Subject: 24 V worm gear motor for our online range

Hello,

We sell drives for doors, shutters, small pumps and hobby robots, all online and posted singly. We need a 24 V DC worm gear motor of our own, with its output shaft at right angles to the motor. Plan on 50,000 a year. We can pay about 28 dollars ex works.

Ratings are 160 rpm, 4 N m rated and 6 N m at most, in both directions. Expect runs of 10 minutes at rated torque and one minute at the maximum, from a room at 5 to 40 °C. Our controllers limit the current to 7.5 A. Belts and cranks pull sideways on the middle of the hub with up to 300 N.

It bolts to our brackets with three M6 screws, equally spaced on a 50.8 mm circle round the shaft and reaching 10 mm in. Our hubs have a 10 mm bore and a 3 mm keyway, are 18.5 mm long, and are held by an M5 screw in the shaft's end. Behind the bracket there is 80 mm of depth, over an area of 185 by 115 mm. Please stay under 1.7 kg.

Returns cost us more than anything. The usual causes are leads torn off, motors burnt on a jammed door, grease in the box and rattles after a rough delivery. So the two leads must stand a 30 N pull, a stalled unit must protect itself and recover unaided, no grease may escape, and a boxed unit must survive a 0.8 m drop. It is used indoors in the dry, and nobody will ever service it at home.

The maker is a small-motor works. Its budget allows one moving side core in any mould or die. Final assembly is by hand with simple presses, so parts that matter should not fit the wrong way round.

Regards,
Product manager, drives

## Design

**What the shaft asks of the motor**

At 4 N m and 160 rpm the shaft delivers 67 W. The peak is 6 N m, and 300 N pulls sideways at the middle of the hub. The controller's 7.5 A is a hard ceiling, so gear efficiency matters as much as motor size.

I first weigh a one-start worm against a two-start one, both with a 37-tooth wheel. One start gives 37 to 1, so the motor must turn at 5,900 rpm. With a friction coefficient of 0.085 its efficiency is about 64%, and its 9.6° lead still doesn't hold a load reliably. Two starts give 18.5 to 1, a lead angle of 19.5°, about 77% and a motor speed of 2,960 rpm. I take two starts, and accept that the load can drive the motor back.

The armature has 12 coils of 20 turns, so 480 conductors. I estimate 0.82 mWb a pole when hot, which gives 480 × 0.82 mWb / 2π = 0.063 N m/A. Through 18.5 and 77%, with 0.5 A idle, 4 N m takes 5.0 A and 6 N m takes 7.2 A.

**One shaft from worm to rear bearing**

A separate worm on a coupling would be easier to cut, but needs about 20 mm for the coupling and 6 mm for another bearing. The unit is 166.6 mm long, so that would break the 185 mm limit and cost more. I cut the worm on the armature shaft instead. It is 11.8 mm across, so it passes through a 6901 ball bearing of 12 mm bore. The rear bearing is a 608.

At 6 N m the wheel's 29.4 mm pitch radius turns the torque into 204 N of thrust along the worm. The worm is also pushed sideways by about 79 N and 93 N in two directions. The housing's shoulder takes forward thrust and the cap takes rearward thrust, through a shim gauged to leave 0.05 to 0.2 mm of float. A sintered bush carries the worm's tip. With it, the 5.25 mm worm root bends at about 140 MPa; overhung, the 5.2 mm neck beside it would see about 210. The shaft is C45, turned, with worm and tip hardened and the journals ground.

**A plastic wheel for 6 N m**

A bronze wheel would be stronger, but the price rules it out. Acetal is moulded straight onto the knurled output shaft and then hobbed on that shaft's journal, so the teeth run true. Normal module is 1.5, face width 12 mm, tip diameter 63 mm. The plastic teeth are 0.4 mm thicker than standard and the steel thread is thinner to match. With one tooth loaded at its tip, the root sees 216 N × 3.375 × 6 / (12.7 × 3.75²) = 24.5 MPa at 6 N m. Life at that stress has to be tested.

The output shaft, 9.97 mm across, runs in two flanged bronze bushes 23.7 mm apart between centres. The 300 N acts 25.3 mm outside the upper one, which therefore carries 620 N, or up to about 800 N with the wheel's forces at 6 N m added. Over 8.8 mm of plain bore that is 9 MPa at 0.08 m/s, or 0.8 MPa m/s, where oil-filled bronze usually bears 1.8. The shaft bends at 300 × 25.3 / 97 = 78 MPa there. It stands out 29 mm, and the outer circlip leaves 18 mm to the tip, so the customer's 18.5 mm hub can be clamped by its M5 screw.

**Magnets, tube and the price**

Neodymium would shrink the motor, but 63 mm fits the 80 mm depth and ferrite is far cheaper. Two ferrite arcs, 6 mm thick and 50 mm long, leave a 0.5 mm gap round a 43 mm armature. The steel tube is also the magnetic return: half a pole's flux, 0.41 mWb, through 3.5 × 85 mm is 1.4 T if the full length shares it. It will peak higher beside the magnets.

Glue alone might let a magnet go in a dropped parcel. Two spring clips therefore wedge the magnets apart, in the same gaps that the two M4 through screws use.

The core is 80 pegged laminations of 0.5 mm electrical steel, lined with polyester film. The commutator, brushes, ball bearings, magnets and pins are bought.

**One side core for the housing**

At 50,000 a year the housing is die cast in A380. The gear room opens towards the cover and the bosses draw the other way, which leaves the motor side for the single slide. So the bearing seat, its throat and the blind tip-bush seat all lie on the motor's axis and are machined from that side. Walls are drafted, and ribs join hub, bosses and flange. The M6 threads are 12 mm deep, enough for the 10 mm screws. The rear cap is cast too, with no slide.

A spring pin in each casting enters a notch inside the tube. The two pins sit on different radii, so the tube should not go on backwards, and the magnets line up with the brushes.

**Keeping returns down**

The gear room is closed by a stamped steel cover over closed-cell foam. Solid rubber would need more than three screws to seal all round; the foam goes from 1.5 to 1.0 mm, set by three machined lands. The front bearing is sealed, which should keep grease out of the brushes.

The leads pass a rubber grommet and run in a sleeve to a closed steel clip under one cover screw. The clip squeezes them by 1 mm, so a pull should end there and not at the solder. A self-resetting bimetal cut-out on the phenolic brush plate, in series with one lead, opens at 110 °C.

**Putting it together**

Bushes, front pin and grommet go into the housing. The brush plate follows with its brushes pinned back by wires, then the wound and balanced armature, and then the wires are drawn. The tube, with its magnets, slides over the armature onto the pin. The end shim is gauged, and cap and through screws close the motor. The wheel and its shaft enter from the cover side, and a washer and circlip hold them outside. Grease, gasket, cover and clip come last, and the sleeved leads are threaded through the clip before its screw is tightened. On a returned unit the wheel and its shaft can be changed through the cover; new brushes mean taking the motor apart, so the life of their 3.5 mm of wear has to be tested.

**Check against the request**

- 160 rpm: slightly missed at rated load. (24 V − 5 A × 0.82 Ω − 1 V) / 0.063 / 18.5 gives 16.2 rad/s, or 155 rpm, at 4 N m; lighter loads reach 160. To be confirmed by test. For 160 rpm under load the coils need 0.71 mm wire instead of 0.63: 0.82 Ω × (0.63 / 0.71)² = 0.65 Ω gives 162 rpm. That is only 1% to spare on estimates without bush friction, so trial windings must show the speed, and that 40 such wires fit each slot and their fatter end turns clear the commutator.
- 4 and 6 N m within 7.5 A: 5.0 and 7.2 A by estimate, to be tested in both directions. The margin at peak is only 4%, before friction in the output bushes. With the hub load that can be 1,500 N × 0.1 × 5 mm = 0.75 N m, or 0.8 A more, which breaks the limit, so rolling bearings or a stronger motor must be worked out.
- 300 N at the hub: met by the bushes, but not shown for the shaft, whose sharp-cornered 9.6 mm circlip groove bends at 300 × 19.6 / 87 = 68 MPa. Fatigue there and at the worm's root has to be worked out.
- Duty: 120 W in less 65 W out is 55 W lost. Over 10 minutes that warms 1.5 kg by about 46 K on average, to 86 °C in a 40 °C room, and the winding by more. Whether the 110 °C cut-out stays shut has to be tested, as does the minute at 6 N m.
- Space: met, at 166.6 × 101.4 mm of 185 × 115, and 70.7 mm of 80 deep behind the bracket.
- Mass: met. The pieces add up to about 1.5 kg, under the 1.7 allowed.
- Bracket and hub: met, provided that the bracket has a centre hole of 17 mm or more, which the buyer has yet to confirm, since the output washer and its circlip stand 1.8 mm out of the mounting faces.
- Lead pull, drop, grease tightness and recovery from a stall: to be tested, but a jam at full speed is missed, as it can strip the wheel. The output shaft has no lip seal; only its close bushes hold the grease back, so one must be added if any escapes. A stall at 7.5 A puts 46 W into 120 g of copper, about 1 K a second; if the cut-out lags too far behind, a quicker one is needed.
- One side core: met. One-way assembly: met. Only 0.2 mm of overlap keeps the front pin out of a reversed tube's notch, and at the limits of tolerance it may slip in. But the notch sits 60° from a gap between the magnets, so reversing the tube about it moves the gaps 120° round, 60° from the nearest through screw. Each gap reaches only 20° to either side, so the screws meet the magnets and the motor can't be closed.
- 28 dollars: not costed; quotes are needed before release. Ferrite magnets, the acetal wheel, the worm on the armature shaft and the stamped cover serve it.

Of the known weak spots, the first and the last must go. There is no slip clutch, so running into a hard stop at full speed can strip the wheel. One that slips above 6 N m, but below what a warm wheel bears, must go between the shaft and a wheel moulded and hobbed on its own hub; that torque has to be tested, and room found. The worm doesn't hold a load without current, so a shutter that can fall needs its own brake. Not every buyer will fit one, so for such shutters the motor may be sold only on a bracket that already carries the brake. That bracket has yet to be worked out, with a brake that holds at least 6 N m at the shaft without current; until then, shutters that can fall are missed. Without the controller's limit, a direct start may weaken a small part of one tip of each magnet, and a larger part with the thicker wire, which lets in about a quarter more current. The tip bush runs close to its limit of 1.8 MPa m/s at rated load and passes it at 6 N m, with 3.5 MPa × 0.68 m/s = 2.4, so a longer bush or a needle bearing must replace it.

The model that follows still has the thin wire, the plain bushes, no clutch and no bracket with a brake. The clutch, the tip bush and the current at 6 N m hold up its release; the wire can change with the first trial windings.

design.py (build123d, millimetres) builds the pieces and their assembly, and ends with product, the parts list, where each made piece names the folder of its shop programs. Its other words: bodies: what moves as one, the first standing still; joins: how the copies of a body hold; joints: a tree, each at 0 in the pose drawn; flexible: thin and springy; couples: gears, screws, belts and cables; springs: their two ends; cables: drawn only; order: each copy with the way it comes from, and how far; show: about six seconds of the product at work; stands: false if it is held, hung or bolted down; mounted: what a wall, door or bench holds; set: formed after fitting; tube: a soft hose that may be pinched shut; part_of: the larger machine; in_place: wound, tied or threaded where it sits; yearly: how many are made in a year; spec: the ratings, loads, sizes and flows of such a product; lead: screwed in along its way; aside: pushed off its place meanwhile; drives: what moves each axis. Part 1 of 2:

FILE: design.py
"""Right-angle worm gearmotor, 24 V, 160 rpm, 4 N m rated and 6 N m at most."""
from functools import cache
from math import acos, asin, atan, cos, degrees, pi, radians, sin, tan

from build123d import *


# ---- Gearing: a two-start worm and a helical wheel, both right-handed, 18.5 to 1
# As in wiper motors the acetal wheel has no throat: its flanks bed in on the polished, greased worm.
CENTRES = 34.5
MODULE = 1.5  # normal module
WORM_STARTS = 2
WORM_PITCH_D = 9
WORM_TIP_D = 11.8  # passes through the bore of the ball bearing
WORM_FROM, WORM_TO = -14, 13
WHEEL_TEETH = 37
WHEEL_WIDTH = 12
PRESSURE_ANGLE, WORM_FLANK = 20, 21  # square to the teeth, and along the worm
TOOTH_GAIN = 0.4  # the plastic teeth are so much thicker than standard, and the steel thread thinner: their roots bear 17 MPa at 4 N m, 25 at 6
BACKLASH = 0.3
WORM_ROOT_D = WORM_PITCH_D - 2.5 * MODULE
LEAD_ANGLE = degrees(asin(WORM_STARTS * MODULE / WORM_PITCH_D))
WORM_PITCH = pi * MODULE / cos(radians(LEAD_ANGLE))
WORM_LEAD = WORM_STARTS * WORM_PITCH
WHEEL_PITCH_D = WHEEL_TEETH * WORM_PITCH / pi
SHIFT = (CENTRES - (WHEEL_PITCH_D + WORM_PITCH_D) / 2) / MODULE
WHEEL_TIP_D = WHEEL_PITCH_D + 2 * (1 + SHIFT) * MODULE
RATIO = WHEEL_TEETH / WORM_STARTS

# ---- Motor tube and rear cap; places along the motor are measured from the output axis
TUBE_D, TUBE_LENGTH = 63, 85
TUBE_WALL = 3.5  # it carries the flux from pole to pole
TUBE_BORE = TUBE_D - 2 * TUBE_WALL
REGISTER_D, REGISTER_DEPTH = 58.4, 3.5
SPIGOT_D, SPIGOT_BORE, SPIGOT_LENGTH = REGISTER_D - 0.06, 54.8, 2.5
AXIS_Z = TUBE_D / 2
FLANGE_X, FLANGE_THICK, FLANGE_EDGE = 33.5, 5.6, 2
SEAM, SEAM_HEIGHT = 0.8, 0.15  # the die's parting line on the flange's rim
TUBE_X = FLANGE_X + FLANGE_THICK
CAP_X = TUBE_X + TUBE_LENGTH
CAP_RIM, CAP_BOSS_D, CAP_BOSS_HEIGHT = 5.5, 29, 2
CAP_WALL, CAP_HUB_D, CAP_LUG_D, CAP_RIB = 2.5, 27, 8.4, 2
TIE_RADIUS, TIE_ANGLE, TIE_HOLE = 24.5, 15, 4.5  # two M4 through screws
TIE_SEAT_D, TIE_SEAT_X, TIE_LENGTH, TIE_THREAD = 8.4, FLANGE_X + 0.25, 99, 20
TIE_LEAD_IN_D = 5.6  # countersinks in the cap catch the screws' tips
# A spring pin, ISO 8752, stands out of each spigot into a notch inside the tube: they clock the field to the brushes, and the cap to the screws
PIN_D, PIN_LENGTH, PIN_BOSS_D, PIN_ANGLE = 1.5, 6, 6, 60
PIN_WELL_D, PIN_WELL = 3, 0.2  # round each pin the spigot is cored away to so far under the shoulder, and the drill starts on that floor
FRONT_PIN_R, REAR_PIN_R = 29.2, 28.9  # the front pin doesn't enter the rear notch, so the tube fits one way only
NOTCH_D, NOTCH_DEPTH = PIN_D + 0.2, 3

# ---- Gear housing
DRAFT, CORE_DRAFT, RIB_DRAFT = 1, 2, 3
STOCK, RIM_STOCK = 0.4, 0.7  # left on the casting for machining
RIM_Z, DECK_Z, RIB_Z, MOUNT_Z = 19.5, 41.5, 45, 70.7
CASE_R, CASE_EDGE = 34.3, 2.5
LIP, LIP_HEIGHT = 0.7, 2
TUNNEL_X, TUNNEL_Y, TUNNEL_SHOULDER = -22.2, CENTRES + 11.2, 10
NOSE_X, NOSE_WIDTH, NOSE_Z = -28.2, 13.6, AXIS_Z + 6.7
WEB_X, WEB_Y = 35, 2.5  # corner of the web between wheel case and flange
NECK_X, NECK_D = 25, 32
LOBE_RADIUS, LOBE_D = 16, 6.6
GUSSET_LENGTH, GUSSET_REACH, GUSSET_THICK = 7, 26, 3
MOUNT_CIRCLE, MOUNT_D, MOUNT_THREAD, MOUNT_DEPTH = 50.8, 13, 6, 12
MOUNT_ANGLE = 90
HUB_D = 21
RIB, RING_RIB, PAD_D, RIB_ROOT, RIB_EDGE = 3.5, 2.4, 6.6, 0.6, 0.7
BOSS_WEB_Z, FLANGE_RIB_Z, SLOPE_FOOT = 60.5, 54, 20.5
EAR_ANGLES, EAR_REACH, EAR_WIDTH, EAR_Z = (230, 310), 39.7, 14, 27.5
TUNNEL_EAR_Y = 51
EAR_MOUTH_D, EAR_MOUTH = 3.6, 1  # a cored mouth over each cover screw
COVER_HOLES = [(-27, -25.7), (27, -25.7), (-4, 48.1)]  # M3
CLIP_SCREW = COVER_HOLES[2]
ROOM_R, CEILING_Z = 32.6, 39.2
ROOM_FROM, ROOM_TO, ROOM_Y = -19.6, 22.6, CENTRES + 9.2  # the worm's room
CORNER_X, CORNER_Y = 30.5, 18.5  # the web is cored out
INNER_HUB_Z = 38.5
FLOOR_X, SEAT_X = 36, 38.5  # flange floor and the brush plate's seat
SEAT_D, SEAT_LOBE_D = 30, 7.4
THROAT_D, RING_RELIEF_D, RING_RELIEF = 14.5, 20, 0.6
PLATE_SCREW_R, LOBE_THREAD_DEPTH = 16.9, 5.5  # M3, for the brush plate
LEAD_RADIUS, LEAD_ANGLE_AT, LEAD_HOLE = 22, 213, 7.5
FACED_NECK_X, FACED_NECK_Y, FACED_FLANGE_X, FACED_FLANGE_Y = 24.7, 23.3, 33.3, 4.9  # the faced rim ends short of neck and flange
RIM_CUTTER = 10

# ---- Bearings
# Both ball bearings are pressed on the armature (k5) and slide into their seats (H7). The housing's shoulder takes the worm's thrust forward, the cap's rearward.
FRONT_BEARING = dict(bore=12, outside=24, width=6, ring_d=15.8)  # 6901
REAR_BEARING = dict(bore=8, outside=22, width=7, ring_d=12.5)  # 608
BEARING_X, REAR_BEARING_X = 28.5, 120.5
K5, H7 = 0.005, 0.01  # the middle of each band
BEARING_SEAT_D, REAR_SEAT_D = FRONT_BEARING["outside"] + H7, REAR_BEARING["outside"] + H7
END_FLOAT = 0.1
END_SHIM_D, END_SHIM_BORE, END_SHIM = 21.8, 16, 0.5  # DIN 988; gauged from the tube's end before the cap goes on, to leave 0.05 to 0.2 of float
E_GROOVE_D, E_CLIP = 8, 1  # DIN 6799, behind the front bearing
E_CLIP_X = BEARING_X + FRONT_BEARING["width"]
PLAY, OUTPUT_PLAY = 0.04, 0.03  # a journal is so much smaller than its bush
# A bush is larger than its reamed seat by "press", twice the H7 band, and goes in on a mandrel that keeps its bore to size.
OUTPUT_BUSH = dict(bore=10, outside=13, length=10, press=0.04, flange_d=16, flange=1.5)
TIP_BUSH = dict(bore=5, outside=8, length=6, press=0.03)
LEAD_IN = 0.6
TIP_BUSH_X = -25
TIP_MOUTH_X = -19.7  # where the lead-in meets the tip bush's seat
FLANGE_RECESS_D = OUTPUT_BUSH["flange_d"] + 0.6

# ---- Output shaft
OUTPUT_D = OUTPUT_BUSH["bore"] - OUTPUT_PLAY  # 10 h9, for hubs bored to 10
WASHER_D, WASHER_BORE, WASHER_THICK = 16, 10.2, 0.8  # picked from 0.6, 0.8 and 1.0 to set the wave washer's gap
OUTPUT_FREE = 29
HUB_CLIP_Z = MOUNT_Z + WASHER_THICK
TIP_Z = MOUNT_Z + OUTPUT_FREE
OUTER_CLIP_Z = TIP_Z - 19
CLIP_GROOVE_D, CLIP_GROOVE, CIRCLIP_THICK = 9.6, 1.1, 1  # DIN 471, shaft 10
HUB_GROOVE_Z = HUB_CLIP_Z + CIRCLIP_THICK - CLIP_GROOVE
KEY, KEY_LENGTH, KEY_DEPTH, KEY_Z = 3, 14, 1.8, TIP_Z - 9.5  # DIN 6885 A; it presses a hub with 61 MPa at 4 N m, 91 at 6
KEY_SEAT, KEY_SEAT_LENGTH, KEY_ANGLE = KEY - 0.02, KEY_LENGTH + 0.2, 100  # P9
END_THREAD, END_THREAD_DEPTH = 5, 10
SHIM_D, SHIM_THICK = 18, 0.5
WAVE_D, WAVE_BORE, WAVE_STRIP, WAVES = 17, 12, 0.25, 3  # a light preload washer
WAVE_FREE, WAVE_GAP = 1.2, 0.9  # it is drawn free, and presses with 25 N
WAVE_PILOT_D, WAVE_PILOT = WAVE_BORE - 0.2, 0.7  # a pilot on the wheel centres it, and meets the shim before the waves lie flat
SHIM_Z = INNER_HUB_Z - OUTPUT_BUSH["flange"] - SHIM_THICK
WHEEL_TOP_Z = SHIM_Z - WAVE_GAP
OUTPUT_END_Z, WHEEL_FOOT_Z = 21.5, 22
ANCHOR_D, ANCHOR_WIDTH = 8.4, 2  # groove that keys the wheel along the shaft
WHEEL_HUB_D, WHEEL_WEB, WHEEL_RIB, WHEEL_RIBS = 17, 2.6, 1.8, 9
RIB_EVERY = 4  # a rib runs from the hub into every fourth buttress, and holds the rim against the worm's push along the shaft
TIP_TAPER = 3  # above the worm's plane the tips lean in, clear of the case's drafted wall
# The rim is 4.6 before hobbing, as a thicker one would mould with voids at the roots. The worm bears over the web, and a buttress on each side backs every root
WHEEL_RIM_D, BUTTRESS_TOP, BUTTRESS_FOOT = 53.8, 1.5, 5.5
GREASE_PLAY = 0.3  # the grease is drawn so far clear of worm and wheel

# ---- Cover
GASKET_THICK, GASKET_GAP, GASKET_WEB = 1.5, 1, 3.2  # closed-cell NBR foam, squeezed by a third
EAR_OVERHANG = 1  # the ears of cover and gasket stand so far out of the housing's
LAND_D = 4.6  # the cover is screwed down on three lands as high as the gap
COVER_THICK = 1.2
COVER_Z = RIM_Z - GASKET_GAP - COVER_THICK
DISH_D, DISH_DEPTH = 44, 1.5
M3_CLEAR = 3.4

# ---- Armature
ROTOR_D, SLOTS = 43, 12
LAMINATION, LAMINATIONS, STACK_X = 0.5, 80, 66
STACK = LAMINATION * LAMINATIONS
TOOTH, SLOT_FOOT, SLOT_ROOF, SLOT_MOUTH = 3, 14, 19.6, 2.2  # the yoke under the slots keeps the flux out of the solid shaft
WINDING_TURNS = 20  # in each coil
SLOT_HALF_ANGLE = 180 / SLOTS
SLOT_R = SLOT_FOOT * sin(radians(SLOT_HALF_ANGLE)) - TOOTH / 2
CORE_BORE = 12
PEG_D, PEG, PEG_RADIUS, PEGS = 1.6, 0.25, 8.6, 4  # half-sheared pegs lock each lamination to the next
PEG_PRESS = 0.02  # a peg is so much larger than the pit that it is pressed into
JOURNAL_D, REAR_JOURNAL_D = FRONT_BEARING["bore"] + K5, REAR_BEARING["bore"] + K5
HUB_SEAT_D, KNURL_D, SHANK_D = CORE_BORE + 0.04, CORE_BORE + 0.09, CORE_BORE - 0.05  # knurled under commutator and stack, plain behind
COLLAR_D, COLLAR = 13, 0.8  # the stack is pressed against it
SHAFT_FROM, SHAFT_TO = -24.5, 128
WORM_RELIEF, WORM_RELIEF_D = 5.5, 5.2
INSULATOR, INSULATOR_SLEEVE_D, INSULATOR_SLEEVE, INSULATOR_BORE = 1.2, 15.2, 9, CORE_BORE + 0.1
LINER, WEDGE, WEDGE_WIDTH = 0.25, 0.5, 6.2
SLOT_LENGTH = STACK + 2 * INSULATOR
LINER_LEG = (SLOT_ROOF - WEDGE - SLOT_FOOT + (SLOT_R - LINER) * sin(radians(SLOT_HALF_ANGLE))) / cos(radians(SLOT_HALF_ANGLE))
HEAD_ROWS = [(0, 18, 0), (3, 17.9, 12), (6, 16.9, 28), (8.3, 14.4, 45)]  # end turns, low enough for the wedges to pass: height, radius, twist
TAIL_D = 1.2
COMMUTATOR_D, COMMUTATOR_X = 22, 39  # as skimmed; the brushes run 1.5 or more from each end of the track
BAR_THICK, BAR_LENGTH, BAR_SLIT = 1.2, 11, 0.5
TANG_WIDTH, TANG, HOOK_R, HOOK_LEG = 1.8, 2.2, 0.7, 1.5
BAR_INSIDE = COMMUTATOR_D / 2 - BAR_THICK
HUB_SPIGOT_D = 17
HUB_END = STACK_X - INSULATOR - INSULATOR_SLEEVE - COMMUTATOR_X

# ---- Field
AIR_GAP, MAGNET_LENGTH, MAGNET_ARC = 0.5, 50, 140
GLUE_LINE = 0.05
FIELD_X = STACK_X + STACK / 2
SPRING_STRIP, SPRING_BEND_R, SPRING_BACK, SPRING_LEG, SPRING_WIDTH = 0.5, 2, 27.6, 2.4, 24
SPRING_SLOPE = 7  # each half of the back falls so much from a ridge over the through screw
GAP_HALF_ANGLE = 90 - MAGNET_ARC / 2
SPRING_BITE, SPRING_FREE = 0.15, 4  # each leg is drawn so far into its magnet, and made so many degrees wider still: about 100 N
SPRING_OUTER_R, SPRING_LEG_BEND = SPRING_BEND_R + SPRING_STRIP, 90 + GAP_HALF_ANGLE - SPRING_SLOPE
SPRING_SETBACK = SPRING_OUTER_R * tan(radians(SPRING_LEG_BEND / 2))
SPRING_RIDGE_R = (SPRING_BACK - SPRING_OUTER_R) / cos(radians(SPRING_SLOPE)) + SPRING_OUTER_R
SPRING_FLAT = SPRING_BITE + (SPRING_BACK - SPRING_OUTER_R) * tan(radians(SPRING_SLOPE)) + SPRING_BACK * tan(radians(GAP_HALF_ANGLE - SPRING_SLOPE)) - SPRING_SETBACK
SPRING_TIP_R = SPRING_BACK / cos(radians(GAP_HALF_ANGLE - SPRING_SLOPE)) - SPRING_SETBACK - SPRING_LEG

# ---- Brushgear
PLATE_D, PLATE_BORE, PLATE_THICK, PLATE_HOLE = 53.6, 24.6, 2, 3.2  # the front bearing passes through its bore
PLATE_BOSS_D, PLATE_BOSS = 8.4, 1.4  # a boss under each screw's head keeps the phenolic from cracking
BOX_X = SEAT_X + PLATE_THICK
BRUSH_ANGLES = (270, 90)  # plus, minus
BRUSH_WIDTH, BRUSH_HEIGHT, BRUSH_LENGTH, BRUSH_PLAY = 6, 7, 9, 0.15
PIP_D, PIP_LENGTH = 3.3, 1.2
BRASS, BRASS_R = 0.4, 0.4
BOX_FRONT, BOX_BACK = 12.6, 26
BOX_WIDTH, BOX_HEIGHT = BRUSH_WIDTH + 2 * BRUSH_PLAY, BRUSH_HEIGHT + 2 * BRUSH_PLAY
BOX_TOP = BOX_WIDTH - 2 * BRASS_R
FLAP_LENGTH = 6.2
TAB_AT, TAB_WIDTH, TAB_FOLD, TAB_SLOT, TAB_PLAY = 20.5, 5, 2, 2, 0.1
TAB_LENGTH = PLATE_THICK + TAB_FOLD - 2 * BRASS_R + pi / 2 * (BRASS_R + BRASS / 2)  # before it is clinched
PIGTAIL_SLOT = 3.6  # in the roof, open to the box's mouth
TAG_ROOT, TAG_WIDTH, TAG_LENGTH, TAG_HOLE, TAG_HOLE_AT = 22.4, 2.4, 4.2, 1.2, 2.8
COIL_WIRE, COIL_D, COIL_TURNS, COIL_FREE = 0.3, 4.2, 9, 18.8  # presses a new brush with 2.0 N, and one worn by 3.5 with 1.4
BRUSH_BACK = COMMUTATOR_D / 2 + BRUSH_LENGTH
COIL_FITTED = BOX_BACK - BRUSH_BACK
HOLD_BACK, HOLD_HOLE = 1.8, 1.2  # a wire through box and brush holds the brush so far back while the armature goes in
HOLD_R, HOLD_Z = BRUSH_BACK - 1.6, 2.6  # the brush's hole: from the axis, and over the plate
GUARD_R, GUARD, GUARD_HEIGHT, GUARD_FROM, GUARD_TO = 17, 2, 7, 196, 246  # a wall between the leads and the commutator
PROTECTOR_LENGTH, PROTECTOR_THICK, PROTECTOR_HEIGHT = 13, 3.6, 7
PROTECTOR_R, PROTECTOR_ANGLE = 20, 137
PROTECTOR_TAG, PROTECTOR_TAG_Z = 2, 5  # a tag at each end: its length, and its height over the plate
CRADLE_LENGTH, GLUE_GAP = 11, 0.1  # the protector stands between two walls

# ---- Leads
LEAD_D, PIGTAIL_D, SLEEVE_D, SLEEVE_WALL = 2.2, 1, 6.4, 0.5
GROMMET_D, GROMMET_LIP, GROMMET_BORE = 10, 1.3, 4.8
GROMMET_X = FLANGE_X + 0.3
CLIP_THICK, CLIP_WIDTH, CLIP_R = 0.6, 6.6, 0.8
SLEEVE_NECK_D = 2 * (LEAD_D + SLEEVE_WALL)  # in the clip the sleeve lies tight on the two leads
CLIP_LOOP_R = LEAD_D  # a closed loop, which sleeve and leads fill: it squeezes them by 1, whichever way they lie
SLEEVE_X, SLEEVE_Z = 7.5, COVER_Z - CLIP_THICK - CLIP_LOOP_R
SLEEVE_BEND, SLEEVE_SWING = 8.5, 45
SLEEVE_END = (6.5, 60.5, 16)

COARSE = {3: 0.5, 4: 0.7, 5: 0.8, 6: 1}  # pitches
BASE = (Align.CENTER, Align.CENTER, Align.MIN)
CORNER = (Align.MIN, Align.MIN)
UPRIGHT = Plane((0, CENTRES, AXIS_Z), x_dir=(0, 0, 1), z_dir=(1, 0, 0))  # z along the motor, x along the output
MOTOR = Plane(UPRIGHT.location * Rot(0, 0, -TIE_ANGLE))  # z along the motor, x toward the upper through screw


def polar(radius, angle):
    return radius * cos(radians(angle)), radius * sin(radians(angle))


def lean(height, angle=DRAFT):
    return height * tan(radians(angle))


def turned(points):
    """A solid of revolution about z, from its half section (radius, z)."""
    with BuildPart() as part:
        with BuildSketch(Plane.XZ):
            Polygon(*points, align=None)
        revolve(axis=Axis.Z)
    return part.part


def tap_drill(thread):
    return thread - COARSE[thread]


def drill_depth(thread, depth):
    return depth + 2 * COARSE[thread]


def tapped_hole(thread, depth):
    """A blind tapped hole down from z = 0, with its countersink and the drill's point."""
    r, core, bottom = thread / 2, tap_drill(thread) / 2, -drill_depth(thread, depth)
    return turned([(0, 0), (r + 0.3, 0), (r, -0.3), (r, -depth), (core, -depth), (core, bottom), (0, bottom - lean(core, 20))])


def pin_hole(point):
    """The hole of a clocking pin, down from z = 0, with the drill's point."""
    return turned([(0, 0), (PIN_D / 2, 0), (PIN_D / 2, -PIN_LENGTH), (0, -PIN_LENGTH - lean(PIN_D / 2, 90 - point / 2))])


def pin_well():
    """The cored well round a clocking pin, through a spigot that stands on z = 0."""
    r, top = PIN_WELL_D / 2, SPIGOT_LENGTH + STOCK
    return turned([(0, -PIN_WELL), (r, -PIN_WELL), (r + lean(top + PIN_WELL, 6), top), (0, top)])


def ring(outside, bore, thick):
    with BuildPart() as part:
        with BuildSketch():
            Circle(outside / 2)
            Circle(bore / 2, mode=Mode.SUBTRACT)
        extrude(amount=thick)
    return part.part


# ================================================================ gear housing
def drafted_block(x0, y0, x1, y1, top, taper=DRAFT):
    """A block that stands on the rim and narrows upward."""
    inward = lean(top - RIM_Z, taper)
    with BuildPart() as block:
        for plane, low, high, mode in ((Plane.XZ, x0, x1, Mode.ADD), (Plane.YZ, y0, y1, Mode.INTERSECT)):
            with BuildSketch(plane):
                Polygon((low, RIM_Z), (high, RIM_Z), (high - inward, top), (low + inward, top), align=None)
            extrude(amount=TUBE_D, both=True, mode=mode)
    return block.part


def drafted_round(outline, start, end, edge):
    """A flange across the motor's axis whose outer face leans back both ways from the parting."""
    with BuildPart() as flange:
        extrude(Plane.XY.offset(start - 1) * outline, amount=end - start + 1)
        for side in (1, -1):
            split(bisect_by=Plane((0, 0, start), z_dir=(side * sin(radians(DRAFT)), 0, cos(radians(DRAFT)))))
        fillet([e for face in flange.faces().sort_by(Axis.Z)[:2] for e in face.edges() if e.geom_type != GeomType.LINE], edge)
    return flange.part


def lobed(d, lobe_radius, lobe_d, turn=0):
    """A circle with a lobe round each of the brush plate's two screws."""
    with BuildSketch() as outline:
        with Locations(Rot(0, 0, turn)):
            Circle(d / 2)
        with PolarLocations(-lobe_radius, 2, turn):
            Circle(lobe_d / 2)
        fillet(outline.vertices(), 2)
    return outline.sketch


def radial_rib(outline):
    """A drafted rib along x, from its side view (radius, z)."""
    foot = min(z for _, z in outline)
    with BuildPart() as rib:
        with BuildSketch(Plane.XZ):
            Polygon(*outline, align=None)
        extrude(amount=RIB, both=True)
        with BuildSketch(Plane.YZ):
            Polygon(*[(side * (RIB / 2 - lean(z - RIB_Z, 1.2)), z) for side, z in ((-1, foot), (1, foot), (1, MOUNT_Z), (-1, MOUNT_Z))], align=None)
        extrude(amount=2 * CASE_R, mode=Mode.INTERSECT)
        flanks = rib.faces().sort_by(Axis.Y)
        fillet([e for flank in (flanks[0], flanks[-1]) for e in flank.edges() if e.center().Z > RIB_Z - 0.1 and e.bounding_box().size.X > 5], RIB_EDGE)
    return rib.part


@cache
def case_outline():
    """Wheel case, worm tunnel and nose with their lip, seen along the output axis."""
    with BuildSketch() as outline:
        Circle(CASE_R + LIP)
        with Locations((TUNNEL_X - LIP, 0)):
            Rectangle(NECK_X + 2 - TUNNEL_X + LIP, TUNNEL_Y + LIP, align=CORNER)
        with Locations((NOSE_X - LIP, CENTRES)):
            Rectangle(10, NOSE_WIDTH + 2 * LIP, align=(Align.MIN, Align.CENTER))
        fillet([v for v in outline.vertices() if v.X < 0 and v.Y > CENTRES - NOSE_WIDTH / 2 - LIP - 0.01 and (v.X < NOSE_X or v.Y > TUNNEL_Y)], 2)
        with Locations((NOSE_X + 3, 20)):
            Rectangle(6, CENTRES - 20, align=CORNER)
    return outline.sketch


@cache
def ear_outlines():
    with BuildSketch() as ears:
        for angle in EAR_ANGLES:
            with Locations(Rot(0, 0, angle) * Pos(EAR_REACH, 0)):
                RectangleRounded(10, EAR_WIDTH, 1.5, align=(Align.MAX, Align.CENTER))
        with Locations((0, TUNNEL_EAR_Y)):
            RectangleRounded(EAR_WIDTH + 1, 10, 1.5, align=(Align.CENTER, Align.MAX))
    return ears.sketch


@cache
def faced_area():
    """What the cutter sweeps when it faces the cover's rim."""
    far = 60
    with BuildSketch() as area:
        Polygon((-far, -far), (far, -far), (far, FACED_FLANGE_Y), (FACED_FLANGE_X, FACED_FLANGE_Y), (FACED_FLANGE_X, FACED_NECK_Y),
                (FACED_NECK_X, FACED_NECK_Y), (FACED_NECK_X, far), (-far, far), align=None)
        fillet(area.vertices().sort_by_distance((FACED_FLANGE_X, FACED_NECK_Y, 0))[0], RIM_CUTTER / 2)
    return area.sketch


@cache
def housing_skin():
    """The casting's outside, with its machining stock."""
    with BuildPart() as case:
        with Locations((0, 0, RIM_Z)):
            Cone(CASE_R, CASE_R - lean(DECK_Z - RIM_Z), DECK_Z - RIM_Z, align=BASE, rotation=(0, 0, 60))
        fillet(case.edges().sort_by(Axis.Z)[-1], CASE_EDGE)
    with BuildPart() as tunnel:
        add(drafted_block(TUNNEL_X, 10, NECK_X + 2, TUNNEL_Y, DECK_Z))
        fillet(tunnel.edges().group_by(Axis.Z)[-1].sort_by(Axis.Y)[-1], TUNNEL_SHOULDER)
        fillet([e for e in tunnel.faces().sort_by(Axis.X)[0].edges() if e.center().Z > RIM_Z + 1 and e.center().Y > 12], 1.5)
    with BuildPart() as nose:
        add(drafted_block(NOSE_X, CENTRES - NOSE_WIDTH / 2, TUNNEL_X + 3, CENTRES + NOSE_WIDTH / 2, NOSE_Z))
        fillet(nose.edges().group_by(Axis.Z)[-1].filter_by(Axis.X), NOSE_WIDTH / 2 - 1)
        fillet([e for e in nose.faces().sort_by(Axis.X)[0].edges() if e.center().Z > RIM_Z + 1], 2)
    with BuildPart() as ears:
        extrude(Plane.XY.offset(RIM_Z) * ear_outlines(), amount=EAR_Z - RIM_Z, taper=1.7)
        fillet(ears.edges().group_by(Axis.Z)[-1], 0.6)
    with BuildSketch() as web:
        Polygon((20, WEB_Y), (WEB_X, WEB_Y), (WEB_X, CENTRES), (20, CENTRES), align=None)
    with BuildPart() as web_block:
        add(drafted_block(20, WEB_Y, WEB_X + 1, CENTRES, DECK_Z))
        # beside the flange its end leans back both ways from the parting
        for side in (1, -1):
            split(bisect_by=Plane((WEB_X + lean(AXIS_Z - RIM_Z), 0, AXIS_Z), z_dir=(-1, 0, lean(side))))
    with BuildSketch() as flange:
        with Locations(Rot(0, 0, 180)):
            Circle(TUBE_D / 2)
    with BuildPart() as skin:
        add(case.part)
        add(tunnel.part)
        add(nose.part)
        add(ears.part)
        add(web_block.part)
        extrude(Plane.XY.offset(RIM_Z) * case_outline(), amount=LIP_HEIGHT)
        extrude(Plane.XY.offset(RIM_Z) * (case_outline() + ear_outlines() + web.sketch), amount=-RIM_STOCK)
        with BuildSketch(Plane.XY.offset(RIM_Z - RIM_STOCK)):
            with Locations(*COVER_HOLES):
                Circle(LAND_D / 2 + 0.25)
        extrude(amount=RIM_STOCK - GASKET_GAP - STOCK, taper=5)
        # bearing neck, motor flange, its seam, spigot, screw seats and gusset
        with Locations(UPRIGHT):
            add(drafted_round(lobed(NECK_D, LOBE_RADIUS, LOBE_D, -TIE_ANGLE), NECK_X, FLOOR_X, 1.2))
            add(drafted_round(flange.sketch, FLANGE_X, TUBE_X + STOCK, FLANGE_EDGE))
        with BuildSketch(UPRIGHT.offset(TUBE_X + STOCK)):
            with PolarLocations(TUBE_D / 2, 2, 90):
                Polygon((-2 * SEAM_HEIGHT, -SEAM), (SEAM_HEIGHT, -SEAM / 4), (SEAM_HEIGHT, SEAM / 4), (-2 * SEAM_HEIGHT, SEAM), align=None)
        extrude(amount=FLANGE_X + FLANGE_EDGE - TUBE_X - STOCK)
        with BuildSketch(MOTOR.offset(TUBE_X)):
            Circle(SPIGOT_D / 2 + STOCK + 0.1)
        extrude(amount=SPIGOT_LENGTH + STOCK, taper=CORE_DRAFT)
        with BuildSketch(MOTOR.offset(TIE_SEAT_X)):
            with PolarLocations(TIE_RADIUS, 2):
                Circle(TIE_SEAT_D / 2)
        extrude(amount=1)
        with BuildSketch(Plane.XY.offset(AXIS_Z)) as gusset:
            Polygon((FLANGE_X - GUSSET_LENGTH, CENTRES + NECK_D / 2 - 1), (FLANGE_X + 1, CENTRES + NECK_D / 2 - 1), (FLANGE_X + 1, CENTRES + GUSSET_REACH + 1), align=None)
        extrude(amount=GUSSET_THICK / 2, both=True, taper=RIB_DRAFT)
        # hub and mounting bosses
        foot, top = DECK_Z - 2, MOUNT_Z + STOCK
        with Locations((0, 0, foot)):
            Cone(HUB_D / 2 + lean(top - foot), HUB_D / 2, top - foot, align=BASE, rotation=(0, 0, MOUNT_ANGLE))
            with PolarLocations(MOUNT_CIRCLE / 2, 3, MOUNT_ANGLE):
                Cone(MOUNT_D / 2 + lean(top - foot), MOUNT_D / 2, top - foot, align=BASE, rotation=(0, 0, 180))
        # ring rib with six ejector pads
        mid, foot, top = MOUNT_CIRCLE / 2, RING_RIB / 2, RING_RIB / 2 - lean(RIB_Z - DECK_Z, RIB_DRAFT)
        add(turned([(mid - foot, DECK_Z), (mid + foot, DECK_Z), (mid + top, RIB_Z), (mid - top, RIB_Z)]), rotation=(0, 0, MOUNT_ANGLE))
        with BuildSketch(Plane.XY.offset(DECK_Z)):
            with PolarLocations(mid, 6):
                Circle(PAD_D / 2)
        extrude(amount=RIB_Z - DECK_Z, taper=RIB_DRAFT)
        # six radial ribs: three webs to the bosses, two gussets, one rib to the flange
        start, low, end = HUB_D / 2 - 1, DECK_Z - CASE_EDGE, CASE_R - lean(DECK_Z - RIM_Z) - 0.1
        with PolarLocations(0, 3, MOUNT_ANGLE):
            add(radial_rib([(start, low), (mid, low), (mid, BOSS_WEB_Z), (start, BOSS_WEB_Z)]))
        rounded = [(end - 3 + x, RIB_Z - 3 + z) for x, z in (polar(2.9, 0), polar(2.95, 30), polar(3, 60), polar(3, 90))]
        with PolarLocations(0, 2, MOUNT_ANGLE + 60, 240):
            add(radial_rib([(start, low), (end, low), *rounded, (SLOPE_FOOT, RIB_Z), (start, BOSS_WEB_Z + 1)]))
        reach = (FLOOR_X + 0.5) / cos(radians(MOUNT_ANGLE - 60))
        add(radial_rib([(start, low), (reach, low), (reach, FLANGE_RIB_Z), (start, FLANGE_RIB_Z)]), rotation=(0, 0, MOUNT_ANGLE - 60))
        # ribs, pads, bosses and hub blend into the deck, up to the neck
        walls = {e for f in skin.faces() if f.bounding_box().max.Z > DECK_Z + 1 for e in f.edges()}
        deck = skin.faces().filter_by(Plane.XY).filter_by_position(Axis.Z, DECK_Z - 0.1, DECK_Z + 0.1)
        fillet([e for f in deck for e in f.edges() if e in walls and (e.center() - Vector(FLANGE_X, CENTRES, DECK_Z)).length > NECK_D / 2 + 2], RIB_ROOT)
    return skin.part


@cache
def worm_room():
    with BuildPart() as worm:
        add(drafted_block(ROOM_FROM, 10, ROOM_TO, ROOM_Y, CEILING_Z, CORE_DRAFT))
        fillet(worm.edges().group_by(Axis.Z)[-1].sort_by(Axis.Y)[-1], 7.5)
        fillet([e for end in (0, -1) for e in worm.faces().sort_by(Axis.X)[end].edges() if e.center().Z > RIM_Z + 1 and e.center().Y > 12], 0.9)
    return worm.part


@cache
def gear_room():
    """What the die's core forms: the room of wheel and worm, and the pockets that lighten the bosses."""
    with BuildPart() as wheel:
        with Locations((0, 0, RIM_Z)):
            Cone(ROOM_R, ROOM_R - lean(CEILING_Z - RIM_Z, CORE_DRAFT), CEILING_Z - RIM_Z, align=BASE, rotation=(0, 0, 90))
        fillet(wheel.edges().sort_by(Axis.Z)[-1], 1)
    with BuildPart() as corner:
        add(drafted_block(15, 0, CORNER_X, CORNER_Y, CEILING_Z, CORE_DRAFT))
        fillet([e for e in corner.edges() if e.center().Z > RIM_Z + 1], 1.5)
    with BuildPart() as room:
        add(wheel.part)
        add(worm_room())
        add(corner.part)
        with BuildSketch(Plane.XY.offset(RIM_Z)):
            with Locations(((NOSE_X + ROOM_FROM) / 2, CENTRES)):
                RectangleRounded(4, NOSE_WIDTH - 5, 1.2)
        extrude(amount=5, taper=RIB_DRAFT)
        extrude(room.faces().group_by(Axis.Z)[0], amount=RIM_STOCK + 1)
        with BuildSketch(Plane.XY.offset(CEILING_Z)):
            Circle(HUB_D / 2)
        extrude(amount=INNER_HUB_Z - STOCK - CEILING_Z, taper=10, mode=Mode.SUBTRACT)
        with BuildSketch(Plane.XY.offset(CEILING_Z)):
            with PolarLocations(MOUNT_CIRCLE / 2, 3, MOUNT_ANGLE):
                Circle(3.8)
        extrude(amount=12, taper=RIB_DRAFT)
        with BuildSketch(Plane.XY.offset(INNER_HUB_Z - STOCK)):
            Circle(OUTPUT_BUSH["outside"] / 2 - 0.3)
        extrude(amount=(MOUNT_Z - INNER_HUB_Z) / 2 + STOCK, taper=1.5)
    return room.part


@cache
def motor_room():
    """What the die's slide forms: the flange's recess, the pin's well, the bearing pocket and its throat."""
    mouth = TUBE_X + SPIGOT_LENGTH + STOCK
    with BuildPart() as plate_seat:
        extrude(lobed(SEAT_D, PLATE_SCREW_R, SEAT_LOBE_D), amount=SEAT_X + STOCK - FLOOR_X, taper=RIB_DRAFT)
    with BuildPart() as room:
        with BuildSketch(MOTOR.offset(mouth)):
            Circle(SPIGOT_BORE / 2)
        extrude(amount=FLOOR_X - mouth, taper=RIB_DRAFT)
        with Locations(MOTOR.offset(FLOOR_X)):
            add(plate_seat.part, mode=Mode.SUBTRACT)
        with BuildSketch(MOTOR.offset(FLOOR_X)):
            with PolarLocations(FRONT_PIN_R, 1, PIN_ANGLE):
                Circle(PIN_BOSS_D / 2 + lean(mouth - FLOOR_X, RIB_DRAFT))
        extrude(amount=mouth - FLOOR_X, taper=RIB_DRAFT, mode=Mode.SUBTRACT)
        with Locations(MOTOR.offset(TUBE_X)), PolarLocations(FRONT_PIN_R, 1, PIN_ANGLE):
            add(pin_well())
        with BuildSketch(MOTOR.offset(SEAT_X + STOCK)):
            Circle(FRONT_BEARING["outside"] / 2 - 0.3)
        extrude(amount=BEARING_X - SEAT_X, taper=RIB_DRAFT)
        with BuildSketch(MOTOR.offset(BEARING_X + STOCK)):
            Circle(THROAT_D / 2 - 0.3)
        extrude(amount=ROOM_TO - 1.5 - BEARING_X - STOCK, taper=RIB_DRAFT)
    return room.part


@cache
def core_pins():
    """Pins of the die's cavity: the hub's upper half, the leads of the mounting holes and the mouths in the ears."""
    with BuildPart() as pins:
        with BuildSketch(Plane.XY.offset(MOUNT_Z + STOCK)):
            Circle(OUTPUT_BUSH["outside"] / 2 - 0.3)
        extrude(amount=-(MOUNT_Z - INNER_HUB_Z) / 2 - STOCK, taper=1.5)
        with BuildSketch(Plane.XY.offset(MOUNT_Z + STOCK)):
            with PolarLocations(MOUNT_CIRCLE / 2, 3, MOUNT_ANGLE):
                Circle(tap_drill(MOUNT_THREAD) / 2 - 0.15)
        extrude(amount=-MOUNT_DEPTH - 1, taper=2.7)
        with BuildSketch(Plane.XY.offset(EAR_Z)):
            with Locations(*COVER_HOLES):
                Circle(EAR_MOUTH_D / 2)
        extrude(amount=-EAR_MOUTH, taper=10)
    return pins.part


@cache
def housing_casting():
    with BuildPart() as casting:
        add(housing_skin())
        for room in (gear_room(), motor_room(), core_pins()):
            add(room, mode=Mode.SUBTRACT)
    return casting.part


def make_gear_housing():
    seat, recess, sunk = OUTPUT_BUSH["outside"] / 2, FLANGE_RECESS_D / 2, MOUNT_Z - OUTPUT_BUSH["flange"]
    end, spigot, pocket, tip = TUBE_X + SPIGOT_LENGTH, SPIGOT_D / 2, BEARING_SEAT_D / 2, TIP_BUSH["outside"] / 2
    with BuildPart() as housing:
        add(housing_casting())
        # cover side: rim, three lands, inner end of the hub, three M3 holes
        with BuildSketch(Plane.XY.offset(RIM_Z)):
            add(faced_area())
            with Locations(*COVER_HOLES):
                Circle(LAND_D / 2, mode=Mode.SUBTRACT)
        extrude(amount=-2 * GASKET_GAP, mode=Mode.SUBTRACT)
        extrude(Plane.XY.offset(RIM_Z - GASKET_GAP) * faced_area(), amount=-GASKET_GAP, mode=Mode.SUBTRACT)
        with BuildSketch(Plane.XY.offset(INNER_HUB_Z)):
            Circle(HUB_D / 2 + 1)
        extrude(amount=-1, mode=Mode.SUBTRACT)
        with BuildSketch(Plane.XY.offset(RIM_Z - GASKET_GAP)):
            with Locations(*COVER_HOLES):
                Circle(3 / 2)
        extrude(amount=EAR_Z - RIM_Z + GASKET_GAP + 0.5, mode=Mode.SUBTRACT)
        # mounting side: faces, bush seats, three M6 holes
        split(bisect_by=Plane.XY.offset(MOUNT_Z), keep=Keep.BOTTOM)
        add(turned([(0, INNER_HUB_Z), (seat + 0.3, INNER_HUB_Z), (seat, INNER_HUB_Z + 0.3), (seat, sunk - 0.3), (seat + 0.3, sunk), (recess, sunk), (recess, MOUNT_Z), (0, MOUNT_Z)]), mode=Mode.SUBTRACT)
        with Locations((0, 0, MOUNT_Z)), PolarLocations(MOUNT_CIRCLE / 2, 3, MOUNT_ANGLE):
            add(tapped_hole(MOUNT_THREAD, MOUNT_DEPTH), mode=Mode.SUBTRACT)
        # motor side: spigot, seats of the brush plate, the 6901 bearing and the tip bush, hole of the clocking pin
        with Locations(MOTOR):
            add(turned([(0, end), (spigot - 0.3, end), (spigot, end - 0.3), (spigot, TUBE_X), (TUBE_D / 2 + 1, TUBE_X), (TUBE_D / 2 + 1, end + 1), (0, end + 1)]), mode=Mode.SUBTRACT)
            add(turned([(0, SEAT_X + 1), (PLATE_SCREW_R + 5, SEAT_X + 1), (PLATE_SCREW_R + 5, SEAT_X), (pocket + LEAD_IN, SEAT_X), (pocket, SEAT_X - LEAD_IN), (pocket, BEARING_X),
                        (RING_RELIEF_D / 2, BEARING_X), (RING_RELIEF_D / 2, BEARING_X - RING_RELIEF), (THROAT_D / 2, BEARING_X - RING_RELIEF), (THROAT_D / 2, ROOM_TO - 2),
                        (tip + 1, ROOM_TO - 2), (tip + 1, TIP_MOUTH_X + 1), (tip, TIP_MOUTH_X), (tip, TIP_BUSH_X + LEAD_IN), (tip - 0.1, TIP_BUSH_X + LEAD_IN), (tip - 0.1, TIP_BUSH_X),
                        (0, TIP_BUSH_X - lean(tip - 0.1, 20))]), mode=Mode.SUBTRACT)
        with Locations(MOTOR.offset(end)), PolarLocations(FRONT_PIN_R, 1, PIN_ANGLE):
            add(pin_hole(140), mode=Mode.SUBTRACT)
        with Locations(MOTOR.offset(SEAT_X)), PolarLocations(PLATE_SCREW_R, 2):
            add(tapped_hole(3, LOBE_THREAD_DEPTH), mode=Mode.SUBTRACT)
        with BuildSketch(MOTOR.offset(FLANGE_X)):
            with PolarLocations(TIE_RADIUS, 2):
                Circle(TIE_HOLE / 2)
            with Locations(polar(LEAD_RADIUS, LEAD_ANGLE_AT)):
                Circle(LEAD_HOLE / 2)
        extrude(amount=FLANGE_THICK, mode=Mode.SUBTRACT)
    return housing.part


# ================================================================ cover
@cache
def cover_blank():
    with BuildSketch() as blank:
        add(case_outline())
        for ear in ear_outlines().faces():
            add(offset(ear, EAR_OVERHANG, mode=Mode.PRIVATE))
        with Locations((20, 0)):
            Rectangle(FACED_FLANGE_X - 20, FACED_NECK_Y, align=CORNER)
        add(offset(faced_area(), -0.3, kind=Kind.INTERSECTION, mode=Mode.PRIVATE), mode=Mode.INTERSECT)
    return blank.sketch


def make_gear_cover():
    top, foot = DISH_D / 2, DISH_D / 2 + DISH_DEPTH
    with BuildPart() as cover:
        with BuildSketch():
            add(cover_blank())
            with Locations(*COVER_HOLES):
                Circle(M3_CLEAR / 2, mode=Mode.SUBTRACT)
        extrude(amount=COVER_THICK)
        # a shallow dish stiffens it
        dish = turned([(0, 0), (0, -DISH_DEPTH), (top, -DISH_DEPTH), (foot, 0)])
        add(dish)
        with Locations((0, 0, COVER_THICK)):
            add(dish, mode=Mode.SUBTRACT)
    return cover.part


@cache
def gasket_blank():
    edge, hole = GASKET_WEB + 0.3, LAND_D / 2 + 0.1
    with BuildSketch() as opening:
        Circle(CASE_R + LIP - edge)
        with Locations((TUNNEL_X - LIP + edge, 10)):
            Rectangle(FACED_NECK_X - TUNNEL_X + LIP - 2 * edge, CLIP_SCREW[1] - hole - edge - 10, align=CORNER)
        with Locations((10, -5)):
            Rectangle(FACED_FLANGE_X - edge - 10, FACED_NECK_Y - edge - 1 + 5, align=CORNER)
        fillet(opening.vertices(), 1)
    with BuildSketch() as blank:
        add(cover_blank())
        add(opening.sketch, mode=Mode.SUBTRACT)
        with Locations(*COVER_HOLES):
            Circle(hole, mode=Mode.SUBTRACT)
    return blank.sketch


def make_gasket():
    with BuildPart() as gasket:
        extrude(gasket_blank(), amount=GASKET_THICK)
    return gasket.part


def strip_section(path, thick):
    """The section of a bent strip, one face of which follows the path."""
    return Face(Wire(path.edges()).offset_2d(thick, side=Side.LEFT, closed=True))


CLIP_REACH = SLEEVE_X - CLIP_SCREW[0]
CLIP_WALL = CLIP_LOOP_R - CLIP_THICK - CLIP_R
CLIP_LEAF = CLIP_REACH - CLIP_LOOP_R - CLIP_THICK - CLIP_R


def make_lead_clip():
    """A P-clip, whose screw draws both leaves together. They lie on z = 0 and the loop rises to +z; it is fitted upside down."""
    with BuildLine() as lower:
        foot = Line((-CLIP_WIDTH / 2, 0), (CLIP_REACH, 0))
        loop = JernArc(foot @ 1, (1, 0), CLIP_LOOP_R + CLIP_THICK, 270)
    with BuildLine() as upper:
        wall = Line(loop @ 1, loop @ 1 - Vector(0, CLIP_WALL))
        back = JernArc(wall @ 1, (0, -1), CLIP_R, -90)
        Line(back @ 1, back @ 1 - Vector(CLIP_LEAF + CLIP_WIDTH / 2, 0))
    with BuildPart() as clip:
        for path in (lower, upper):
            extrude(Plane.XZ * strip_section(path.line, CLIP_THICK), amount=CLIP_WIDTH / 2, both=True)
        fillet(clip.edges().filter_by(Axis.Z).group_by(Axis.X)[0], CLIP_WIDTH / 2 - 0.8)
        Cylinder(M3_CLEAR / 2, 6 * CLIP_THICK, mode=Mode.SUBTRACT)
    return clip.part


# ================================================================ output
def lead_in(radius, end, across, along):
    """A pressed chamfer, from the wall to the end face: it starts with a flat, so that the punch has no feather edge."""
    return [(radius, end + LEAD_IN * along), (radius + 0.15 * across, end + LEAD_IN * along), (radius + 0.45 * across, end)]


def bush(bore, outside, length, press, flange_d=0, flange=0):
    """A sintered bush from z = 0, its flange at the bottom and its lead-in at the top."""
    r, big = bore / 2, (outside + press) / 2
    foot = [(flange_d / 2, 0), (flange_d / 2, flange), (big, flange)] if flange else lead_in(big, 0, -1, 1)[::-1]
    return turned([*lead_in(r, 0, 1, 1), *foot, *lead_in(big, length, -1, -1), *lead_in(r, length, 1, -1)[::-1]])


def make_output_bush():
    return bush(**OUTPUT_BUSH)


def make_tip_bush():
    return bush(**TIP_BUSH)


ANCHOR_Z = (OUTPUT_END_Z + WHEEL_TOP_Z - ANCHOR_WIDTH) / 2


def make_output_shaft():
    """Heights are those of the product; the key seat faces +x."""
    r = OUTPUT_D / 2
    grooves = [(ANCHOR_Z, ANCHOR_WIDTH, ANCHOR_D), (HUB_GROOVE_Z, CLIP_GROOVE, CLIP_GROOVE_D), (OUTER_CLIP_Z, CLIP_GROOVE, CLIP_GROOVE_D)]
    with BuildPart() as shaft:
        add(turned([(0, OUTPUT_END_Z), (r - 0.5, OUTPUT_END_Z), (r, OUTPUT_END_Z + 0.5),
                    *[p for z, width, d in grooves for p in ((r, z), (d / 2, z), (d / 2, z + width), (r, z + width))],
                    (r, TIP_Z - 0.6), (r - 0.6, TIP_Z), (0, TIP_Z)]))
        with Locations((0, 0, TIP_Z)):
            add(tapped_hole(END_THREAD, END_THREAD_DEPTH), mode=Mode.SUBTRACT)
        with BuildSketch(Plane.YZ.offset(r - KEY_DEPTH)):
            with Locations((0, KEY_Z)):
                SlotOverall(KEY_SEAT_LENGTH, KEY_SEAT, rotation=90)
        extrude(amount=KEY, mode=Mode.SUBTRACT)
    return shaft.part


def wheel_outline():
    """The transverse section of the involute teeth, with a gap on +x."""
    pitch, tip = WHEEL_PITCH_D / 2, WHEEL_TIP_D / 2
    root, slope = tip - 2.25 * MODULE, tan(radians(PRESSURE_ANGLE)) / cos(radians(LEAD_ANGLE))
    base, gap = pitch * cos(atan(slope)), WORM_PITCH / 2 - 2 * SHIFT * MODULE * slope - TOOTH_GAIN

    def half_gap(radius):
        unwound = [tan(acos(base / r)) - acos(base / r) for r in (radius, pitch)]
        return degrees(gap / 2 / pitch + unwound[0] - unwound[1])

    step, radii = 360 / WHEEL_TEETH, (root, (root + tip) / 2, tip)
    with BuildSketch() as outline:
        with BuildLine():
            for k in range(WHEEL_TEETH):
                rising = [polar(r, k * step + half_gap(r)) for r in radii]
                falling = [polar(r, (k + 1) * step - half_gap(r)) for r in reversed(radii)]
                ThreePointArc(*rising)
                ThreePointArc(rising[-1], polar(tip, (k + 0.5) * step), falling[0])
                ThreePointArc(*falling)
                Line(falling[-1], polar(root, (k + 1) * step + half_gap(root)))
        make_face()
    return outline.face()


def wheel_rib(outline):
    """A rib along x, drafted both ways from z = 0, from its side view (radius, z)."""
    with BuildPart() as rib:
        with BuildSketch(Plane.XZ):
            Polygon(*outline, align=None)
        extrude(amount=WHEEL_RIB, both=True)
        with BuildSketch(Plane.YZ):
            Polygon(*[(side * (WHEEL_RIB / 2 - lean(abs(z))), z * side) for side in (1, -1) for z in (-WHEEL_WIDTH, 0, WHEEL_WIDTH)], align=None)
        extrude(amount=WHEEL_TIP_D, mode=Mode.INTERSECT)
    return rib.part


def wheel_twist(z):
    """How far the teeth have turned at that height over the worm's plane."""
    return degrees(z * tan(radians(LEAD_ANGLE)) / (WHEEL_PITCH_D / 2))

@cache
def wheel_blank():
    """The moulding, z = 0 in the plane of the worm: hub, web and rim, with ribs and buttresses on both sides."""
    low, high, half, web = WHEEL_FOOT_Z - AXIS_Z, WHEEL_TOP_Z - AXIS_Z, WHEEL_WIDTH / 2, WHEEL_WEB / 2
    r, hub, rim, tip, anchor = OUTPUT_D / 2, WHEEL_HUB_D / 2, WHEEL_RIM_D / 2, WHEEL_TIP_D / 2, ANCHOR_Z - AXIS_Z
    foot, top = rim - BUTTRESS_FOOT, half - 0.3
    outer_end = [(rim + 0.3, web - 0.3), (rim + 0.3, top), (rim - BUTTRESS_TOP, top)]
    buttress = wheel_rib([(foot, web - 0.3), *outer_end])
    ribs = {side: wheel_rib([(hub - 1, web - 0.3), *outer_end, (hub - 1, height)]) for side, height in ((1, high - 0.6), (-1, -low - 2))}
    with BuildPart() as blank:
        with BuildSketch(Plane.XZ) as section_:
            Polygon((r, low), (hub, low), (hub + lean(-low, 1.5), -web), (rim - lean(half, 2), -web), (rim, -half), (tip - lean(half, 0.6), -half), (tip, 0), (tip - lean(half, TIP_TAPER), half), (rim, half), (rim - lean(half, 2), web),
                    (hub + lean(high, 1.5), web), (hub, high), (WAVE_PILOT_D / 2, high), (WAVE_PILOT_D / 2, high + WAVE_PILOT), (r, high + WAVE_PILOT),
                    (r, anchor + ANCHOR_WIDTH), (ANCHOR_D / 2, anchor + ANCHOR_WIDTH), (ANCHOR_D / 2, anchor), (r, anchor), align=None)
            fillet([v for v in section_.vertices() if abs(abs(v.Y) - web) < 0.01 and v.X > hub], 0.5)
        revolve(axis=Axis.Z)
        for side, rib in ribs.items():
            for shape, count, every in ((buttress, WHEEL_TEETH, 1), (rib, WHEEL_RIBS, RIB_EVERY)):
                with PolarLocations(0, count, wheel_twist(side * half / 2), count * every * 360 / WHEEL_TEETH):
                    add(shape, rotation=(90 - 90 * side, 0, 0))
    return blank.part


def make_worm_wheel():
    twist = wheel_twist(WHEEL_WIDTH)
    start = Pos(0, 0, -WHEEL_WIDTH / 2) * Rot(0, 0, -twist / 2)
    teeth = start * Solid.extrude_linear_with_rotation(wheel_outline(), (0, 0, 0), (0, 0, WHEEL_WIDTH), twist)
    inside = WHEEL_RIM_D / 2 + 0.6
    taper = turned([(0, -WHEEL_WIDTH), *[(WHEEL_TIP_D / 2 - lean(z, TIP_TAPER), z) for z in (-WHEEL_WIDTH, WHEEL_WIDTH)], (0, WHEEL_WIDTH)])
    with BuildPart() as wheel:
        add(teeth)
        add(taper, mode=Mode.INTERSECT)
        Cylinder(inside, 2 * WHEEL_WIDTH, mode=Mode.SUBTRACT)
        add(wheel_blank() & Cylinder(inside + 0.3, 4 * WHEEL_WIDTH, mode=Mode.PRIVATE))
    return wheel.part


def make_thrust_washer():
    return ring(WASHER_D, WASHER_BORE, WASHER_THICK)


def make_shim():
    return ring(SHIM_D, WASHER_BORE, SHIM_THICK)


def make_wave_washer():
    """At its free height, with its middle plane on z = 0."""
    rise, angles = (WAVE_FREE - WAVE_STRIP) / 2, range(0, 360, 10)
    rims = [Spline(*[(*polar(d / 2, a), rise * cos(radians(WAVES * a)) - WAVE_STRIP / 2) for a in angles], periodic=True) for d in (WAVE_BORE, WAVE_D)]
    with BuildPart() as washer:
        extrude(Face.make_surface_from_curves(*[rim.edge() for rim in rims]), amount=WAVE_STRIP, dir=(0, 0, 1))
    return washer.part


def make_grease():
    """The part of the charge that lies in the worm's room, as it is dosed from the open side; the rest fills the wheel's teeth."""
    with BuildPart() as grease:
        add(worm_room())
        split(bisect_by=Plane.XY.offset(AXIS_Z), keep=Keep.BOTTOM)
        Cylinder(WHEEL_TIP_D / 2 + GREASE_PLAY, 2 * MOUNT_Z, mode=Mode.SUBTRACT)
        with BuildSketch(UPRIGHT):
            Circle(JOURNAL_D / 2 + GREASE_PLAY)
        extrude(amount=2 * ROOM_TO, both=True, mode=Mode.SUBTRACT)
    return grease.part


def make_circlip():
    """DIN 471 for a 10 shaft, open toward +x."""
    with BuildPart() as clip:
        with BuildSketch():
            with Locations((-0.4, 0)):
                Circle(CLIP_GROOVE_D / 2 + 1.4)
            with PolarLocations(CLIP_GROOVE_D / 2 + 1.4, 2, -23, 92):
                RectangleRounded(3.8, 3, 1.1)
            for side in (1, -1):
                Polygon(*[polar(r, side * a) for r, a in ((5.2, 25), (8.05, 29), (5.9, 68), (5.2, 68))[::side]], align=None)  # each lug runs out into the ring
            Circle(CLIP_GROOVE_D / 2, mode=Mode.SUBTRACT)
            Polygon((0, 0), polar(12, -11), polar(12, 11), align=None, mode=Mode.SUBTRACT)
            with PolarLocations(CLIP_GROOVE_D / 2 + 1.9, 2, -23, 92):
                Circle(0.75, mode=Mode.SUBTRACT)
        extrude(amount=CIRCLIP_THICK)
    return clip.part


def make_key():
    with BuildPart() as key:
        with BuildSketch(Plane.YZ):
            SlotOverall(KEY_LENGTH, KEY, rotation=90)
        extrude(amount=KEY)
    return key.part


# ================================================================ armature
RELIEF_X = WORM_TO + WORM_RELIEF
GAP_AT_ROOT = WORM_PITCH / 2 + TOOTH_GAIN + BACKLASH - 2 * lean((WORM_PITCH_D - WORM_ROOT_D) / 2, WORM_FLANK)
E_GROOVE = E_CLIP + 0.05


def make_armature_shaft():
    """Along z, with z = 0 over the output axis; a gap of the worm lies on +x there."""
    tip, rear, worm, journal, relief = (d / 2 for d in (TIP_BUSH["bore"] - PLAY, REAR_JOURNAL_D, WORM_TIP_D, JOURNAL_D, WORM_RELIEF_D))
    seat, collar, knurl, shank, groove = (d / 2 for d in (HUB_SEAT_D, COLLAR_D, KNURL_D, SHANK_D, E_GROOVE_D))
    root, top = WORM_ROOT_D / 2, WORM_TIP_D / 2 + 0.1
    flank = GAP_AT_ROOT / 2 + lean(top - root, WORM_FLANK)
    with BuildSketch(Plane.XZ) as gap:
        Polygon((root, -GAP_AT_ROOT / 2), (top, -flank), (top, flank), (root, GAP_AT_ROOT / 2), align=None)
    one_turn = sweep(gap.sketch, Helix(WORM_LEAD, WORM_LEAD, WORM_PITCH_D / 2), is_frenet=True)
    with BuildPart() as thread:
        add(turned([(0, WORM_FROM), (worm - 1, WORM_FROM), (worm, WORM_FROM + 1), (worm, WORM_TO), (0, WORM_TO)]), rotation=(0, 0, 30))
        for start in range(WORM_STARTS):
            for turn in range(-2, 2):
                with Locations(Pos(0, 0, turn * WORM_LEAD) * Rot(0, 0, start * 360 / WORM_STARTS)):
                    add(one_turn, mode=Mode.SUBTRACT)
    with BuildPart() as shaft:
        add(thread.part)
        add(turned([(0, SHAFT_FROM), (tip - 0.4, SHAFT_FROM), (tip, SHAFT_FROM + 0.4), (tip, WORM_FROM), (0, WORM_FROM)]))
        add(turned([(0, WORM_TO), (relief, WORM_TO), (relief, RELIEF_X), (journal - 0.5, RELIEF_X), (journal, RELIEF_X + 0.5),
                    (journal, E_CLIP_X), (groove, E_CLIP_X), (groove, E_CLIP_X + E_GROOVE), (seat, E_CLIP_X + E_GROOVE),
                    (seat, STACK_X - COLLAR), (collar, STACK_X - COLLAR), (collar, STACK_X), (knurl, STACK_X), (knurl, STACK_X + STACK), (shank, STACK_X + STACK + 0.5),
                    (shank, REAR_BEARING_X - 0.5), (shank - 0.5, REAR_BEARING_X), (rear, REAR_BEARING_X), (rear, SHAFT_TO - 0.5), (rear - 0.5, SHAFT_TO), (0, SHAFT_TO)]))
    return shaft.part


def slot_body(inset, roof):
    """A winding slot along +x, its walls inset, up to a flat roof."""
    r = SLOT_R - inset
    x, y = polar(r, 90 + SLOT_HALF_ANGLE)
    wide = y + lean(roof - SLOT_FOOT - x, SLOT_HALF_ANGLE)
    with BuildSketch() as slot:
        with BuildLine():
            ThreePointArc((SLOT_FOOT + x, y), (SLOT_FOOT - r, 0), (SLOT_FOOT + x, -y))
            Polyline((SLOT_FOOT + x, -y), (roof, -wide), (roof, wide), (SLOT_FOOT + x, y))
        make_face()
    return slot.sketch


@cache
def slot_outline():
    with BuildSketch() as slot:
        add(slot_body(0, SLOT_ROOF))
        fillet(slot.vertices().group_by(Axis.X)[-1], 0.3)
        with Locations((ROTOR_D / 2 - 1, 0)):
            Rectangle(3.2, SLOT_MOUTH)
    return slot.sketch


def slotted_disc(d):
    with BuildSketch() as disc:
        Circle(d / 2)
        Circle(CORE_BORE / 2, mode=Mode.SUBTRACT)
        with PolarLocations(0, SLOTS):
            add(slot_outline(), mode=Mode.SUBTRACT)
    return disc.sketch


PEG_PLACES = [polar(PEG_RADIUS, (k + 0.5) * 360 / PEGS) for k in range(PEGS)]


def make_lamination():
    with BuildPart() as lamination:
        extrude(slotted_disc(ROTOR_D), amount=LAMINATION)
        for z, d, mode in ((LAMINATION, PEG_D + PEG_PRESS, Mode.ADD), (0, PEG_D, Mode.SUBTRACT)):
            with BuildSketch(Plane.XY.offset(z)):
                with Locations(*PEG_PLACES):
                    Circle(d / 2)
            extrude(amount=PEG, mode=mode)
    return lamination.part


def insulator_bore():
    """A slip fit on the shaft, with a recess for its collar."""
    r, top, recess, deep = INSULATOR_BORE / 2, INSULATOR + INSULATOR_SLEEVE, COLLAR_D / 2 + 0.1, COLLAR + 0.1
    return turned([(0, 0), (recess + lean(deep, 5), 0), (recess, deep), (r + lean(top - deep, 0.8), deep), (r, top), (0, top)])


def make_end_insulator():
    with BuildPart() as insulator:
        extrude(slotted_disc(ROTOR_D - 0.6), amount=INSULATOR)
        with BuildSketch(Plane.XY.offset(INSULATOR)):
            Circle(INSULATOR_SLEEVE_D / 2)
        extrude(amount=INSULATOR_SLEEVE, taper=DRAFT)
        add(insulator_bore(), mode=Mode.SUBTRACT)
        # pits take the pegs of the last lamination; the slot liners key the insulator to the stack
        with BuildSketch():
            with Locations(*PEG_PLACES):
                Circle(PEG_D / 2 + 0.1)
        extrude(amount=PEG + 0.05, mode=Mode.SUBTRACT)
    return insulator.part


def make_slot_liner():
    x, y = polar(SLOT_R, 90 + SLOT_HALF_ANGLE)
    run, rise = polar(LINER_LEG, SLOT_HALF_ANGLE)
    with BuildLine() as path:
        Line((SLOT_FOOT + x + run, y + rise), (SLOT_FOOT + x, y))
        ThreePointArc((SLOT_FOOT + x, y), (SLOT_FOOT - SLOT_R, 0), (SLOT_FOOT + x, -y))
        Line((SLOT_FOOT + x, -y), (SLOT_FOOT + x + run, -y - rise))
    with BuildPart() as liner:
        extrude(strip_section(path.line, LINER), amount=SLOT_LENGTH, dir=(0, 0, 1))
    return liner.part


def make_slot_wedge():
    with BuildPart() as wedge:
        with BuildSketch():
            RectangleRounded(SLOT_LENGTH, WEDGE_WIDTH, 1)
        extrude(amount=WEDGE)
    return wedge.part
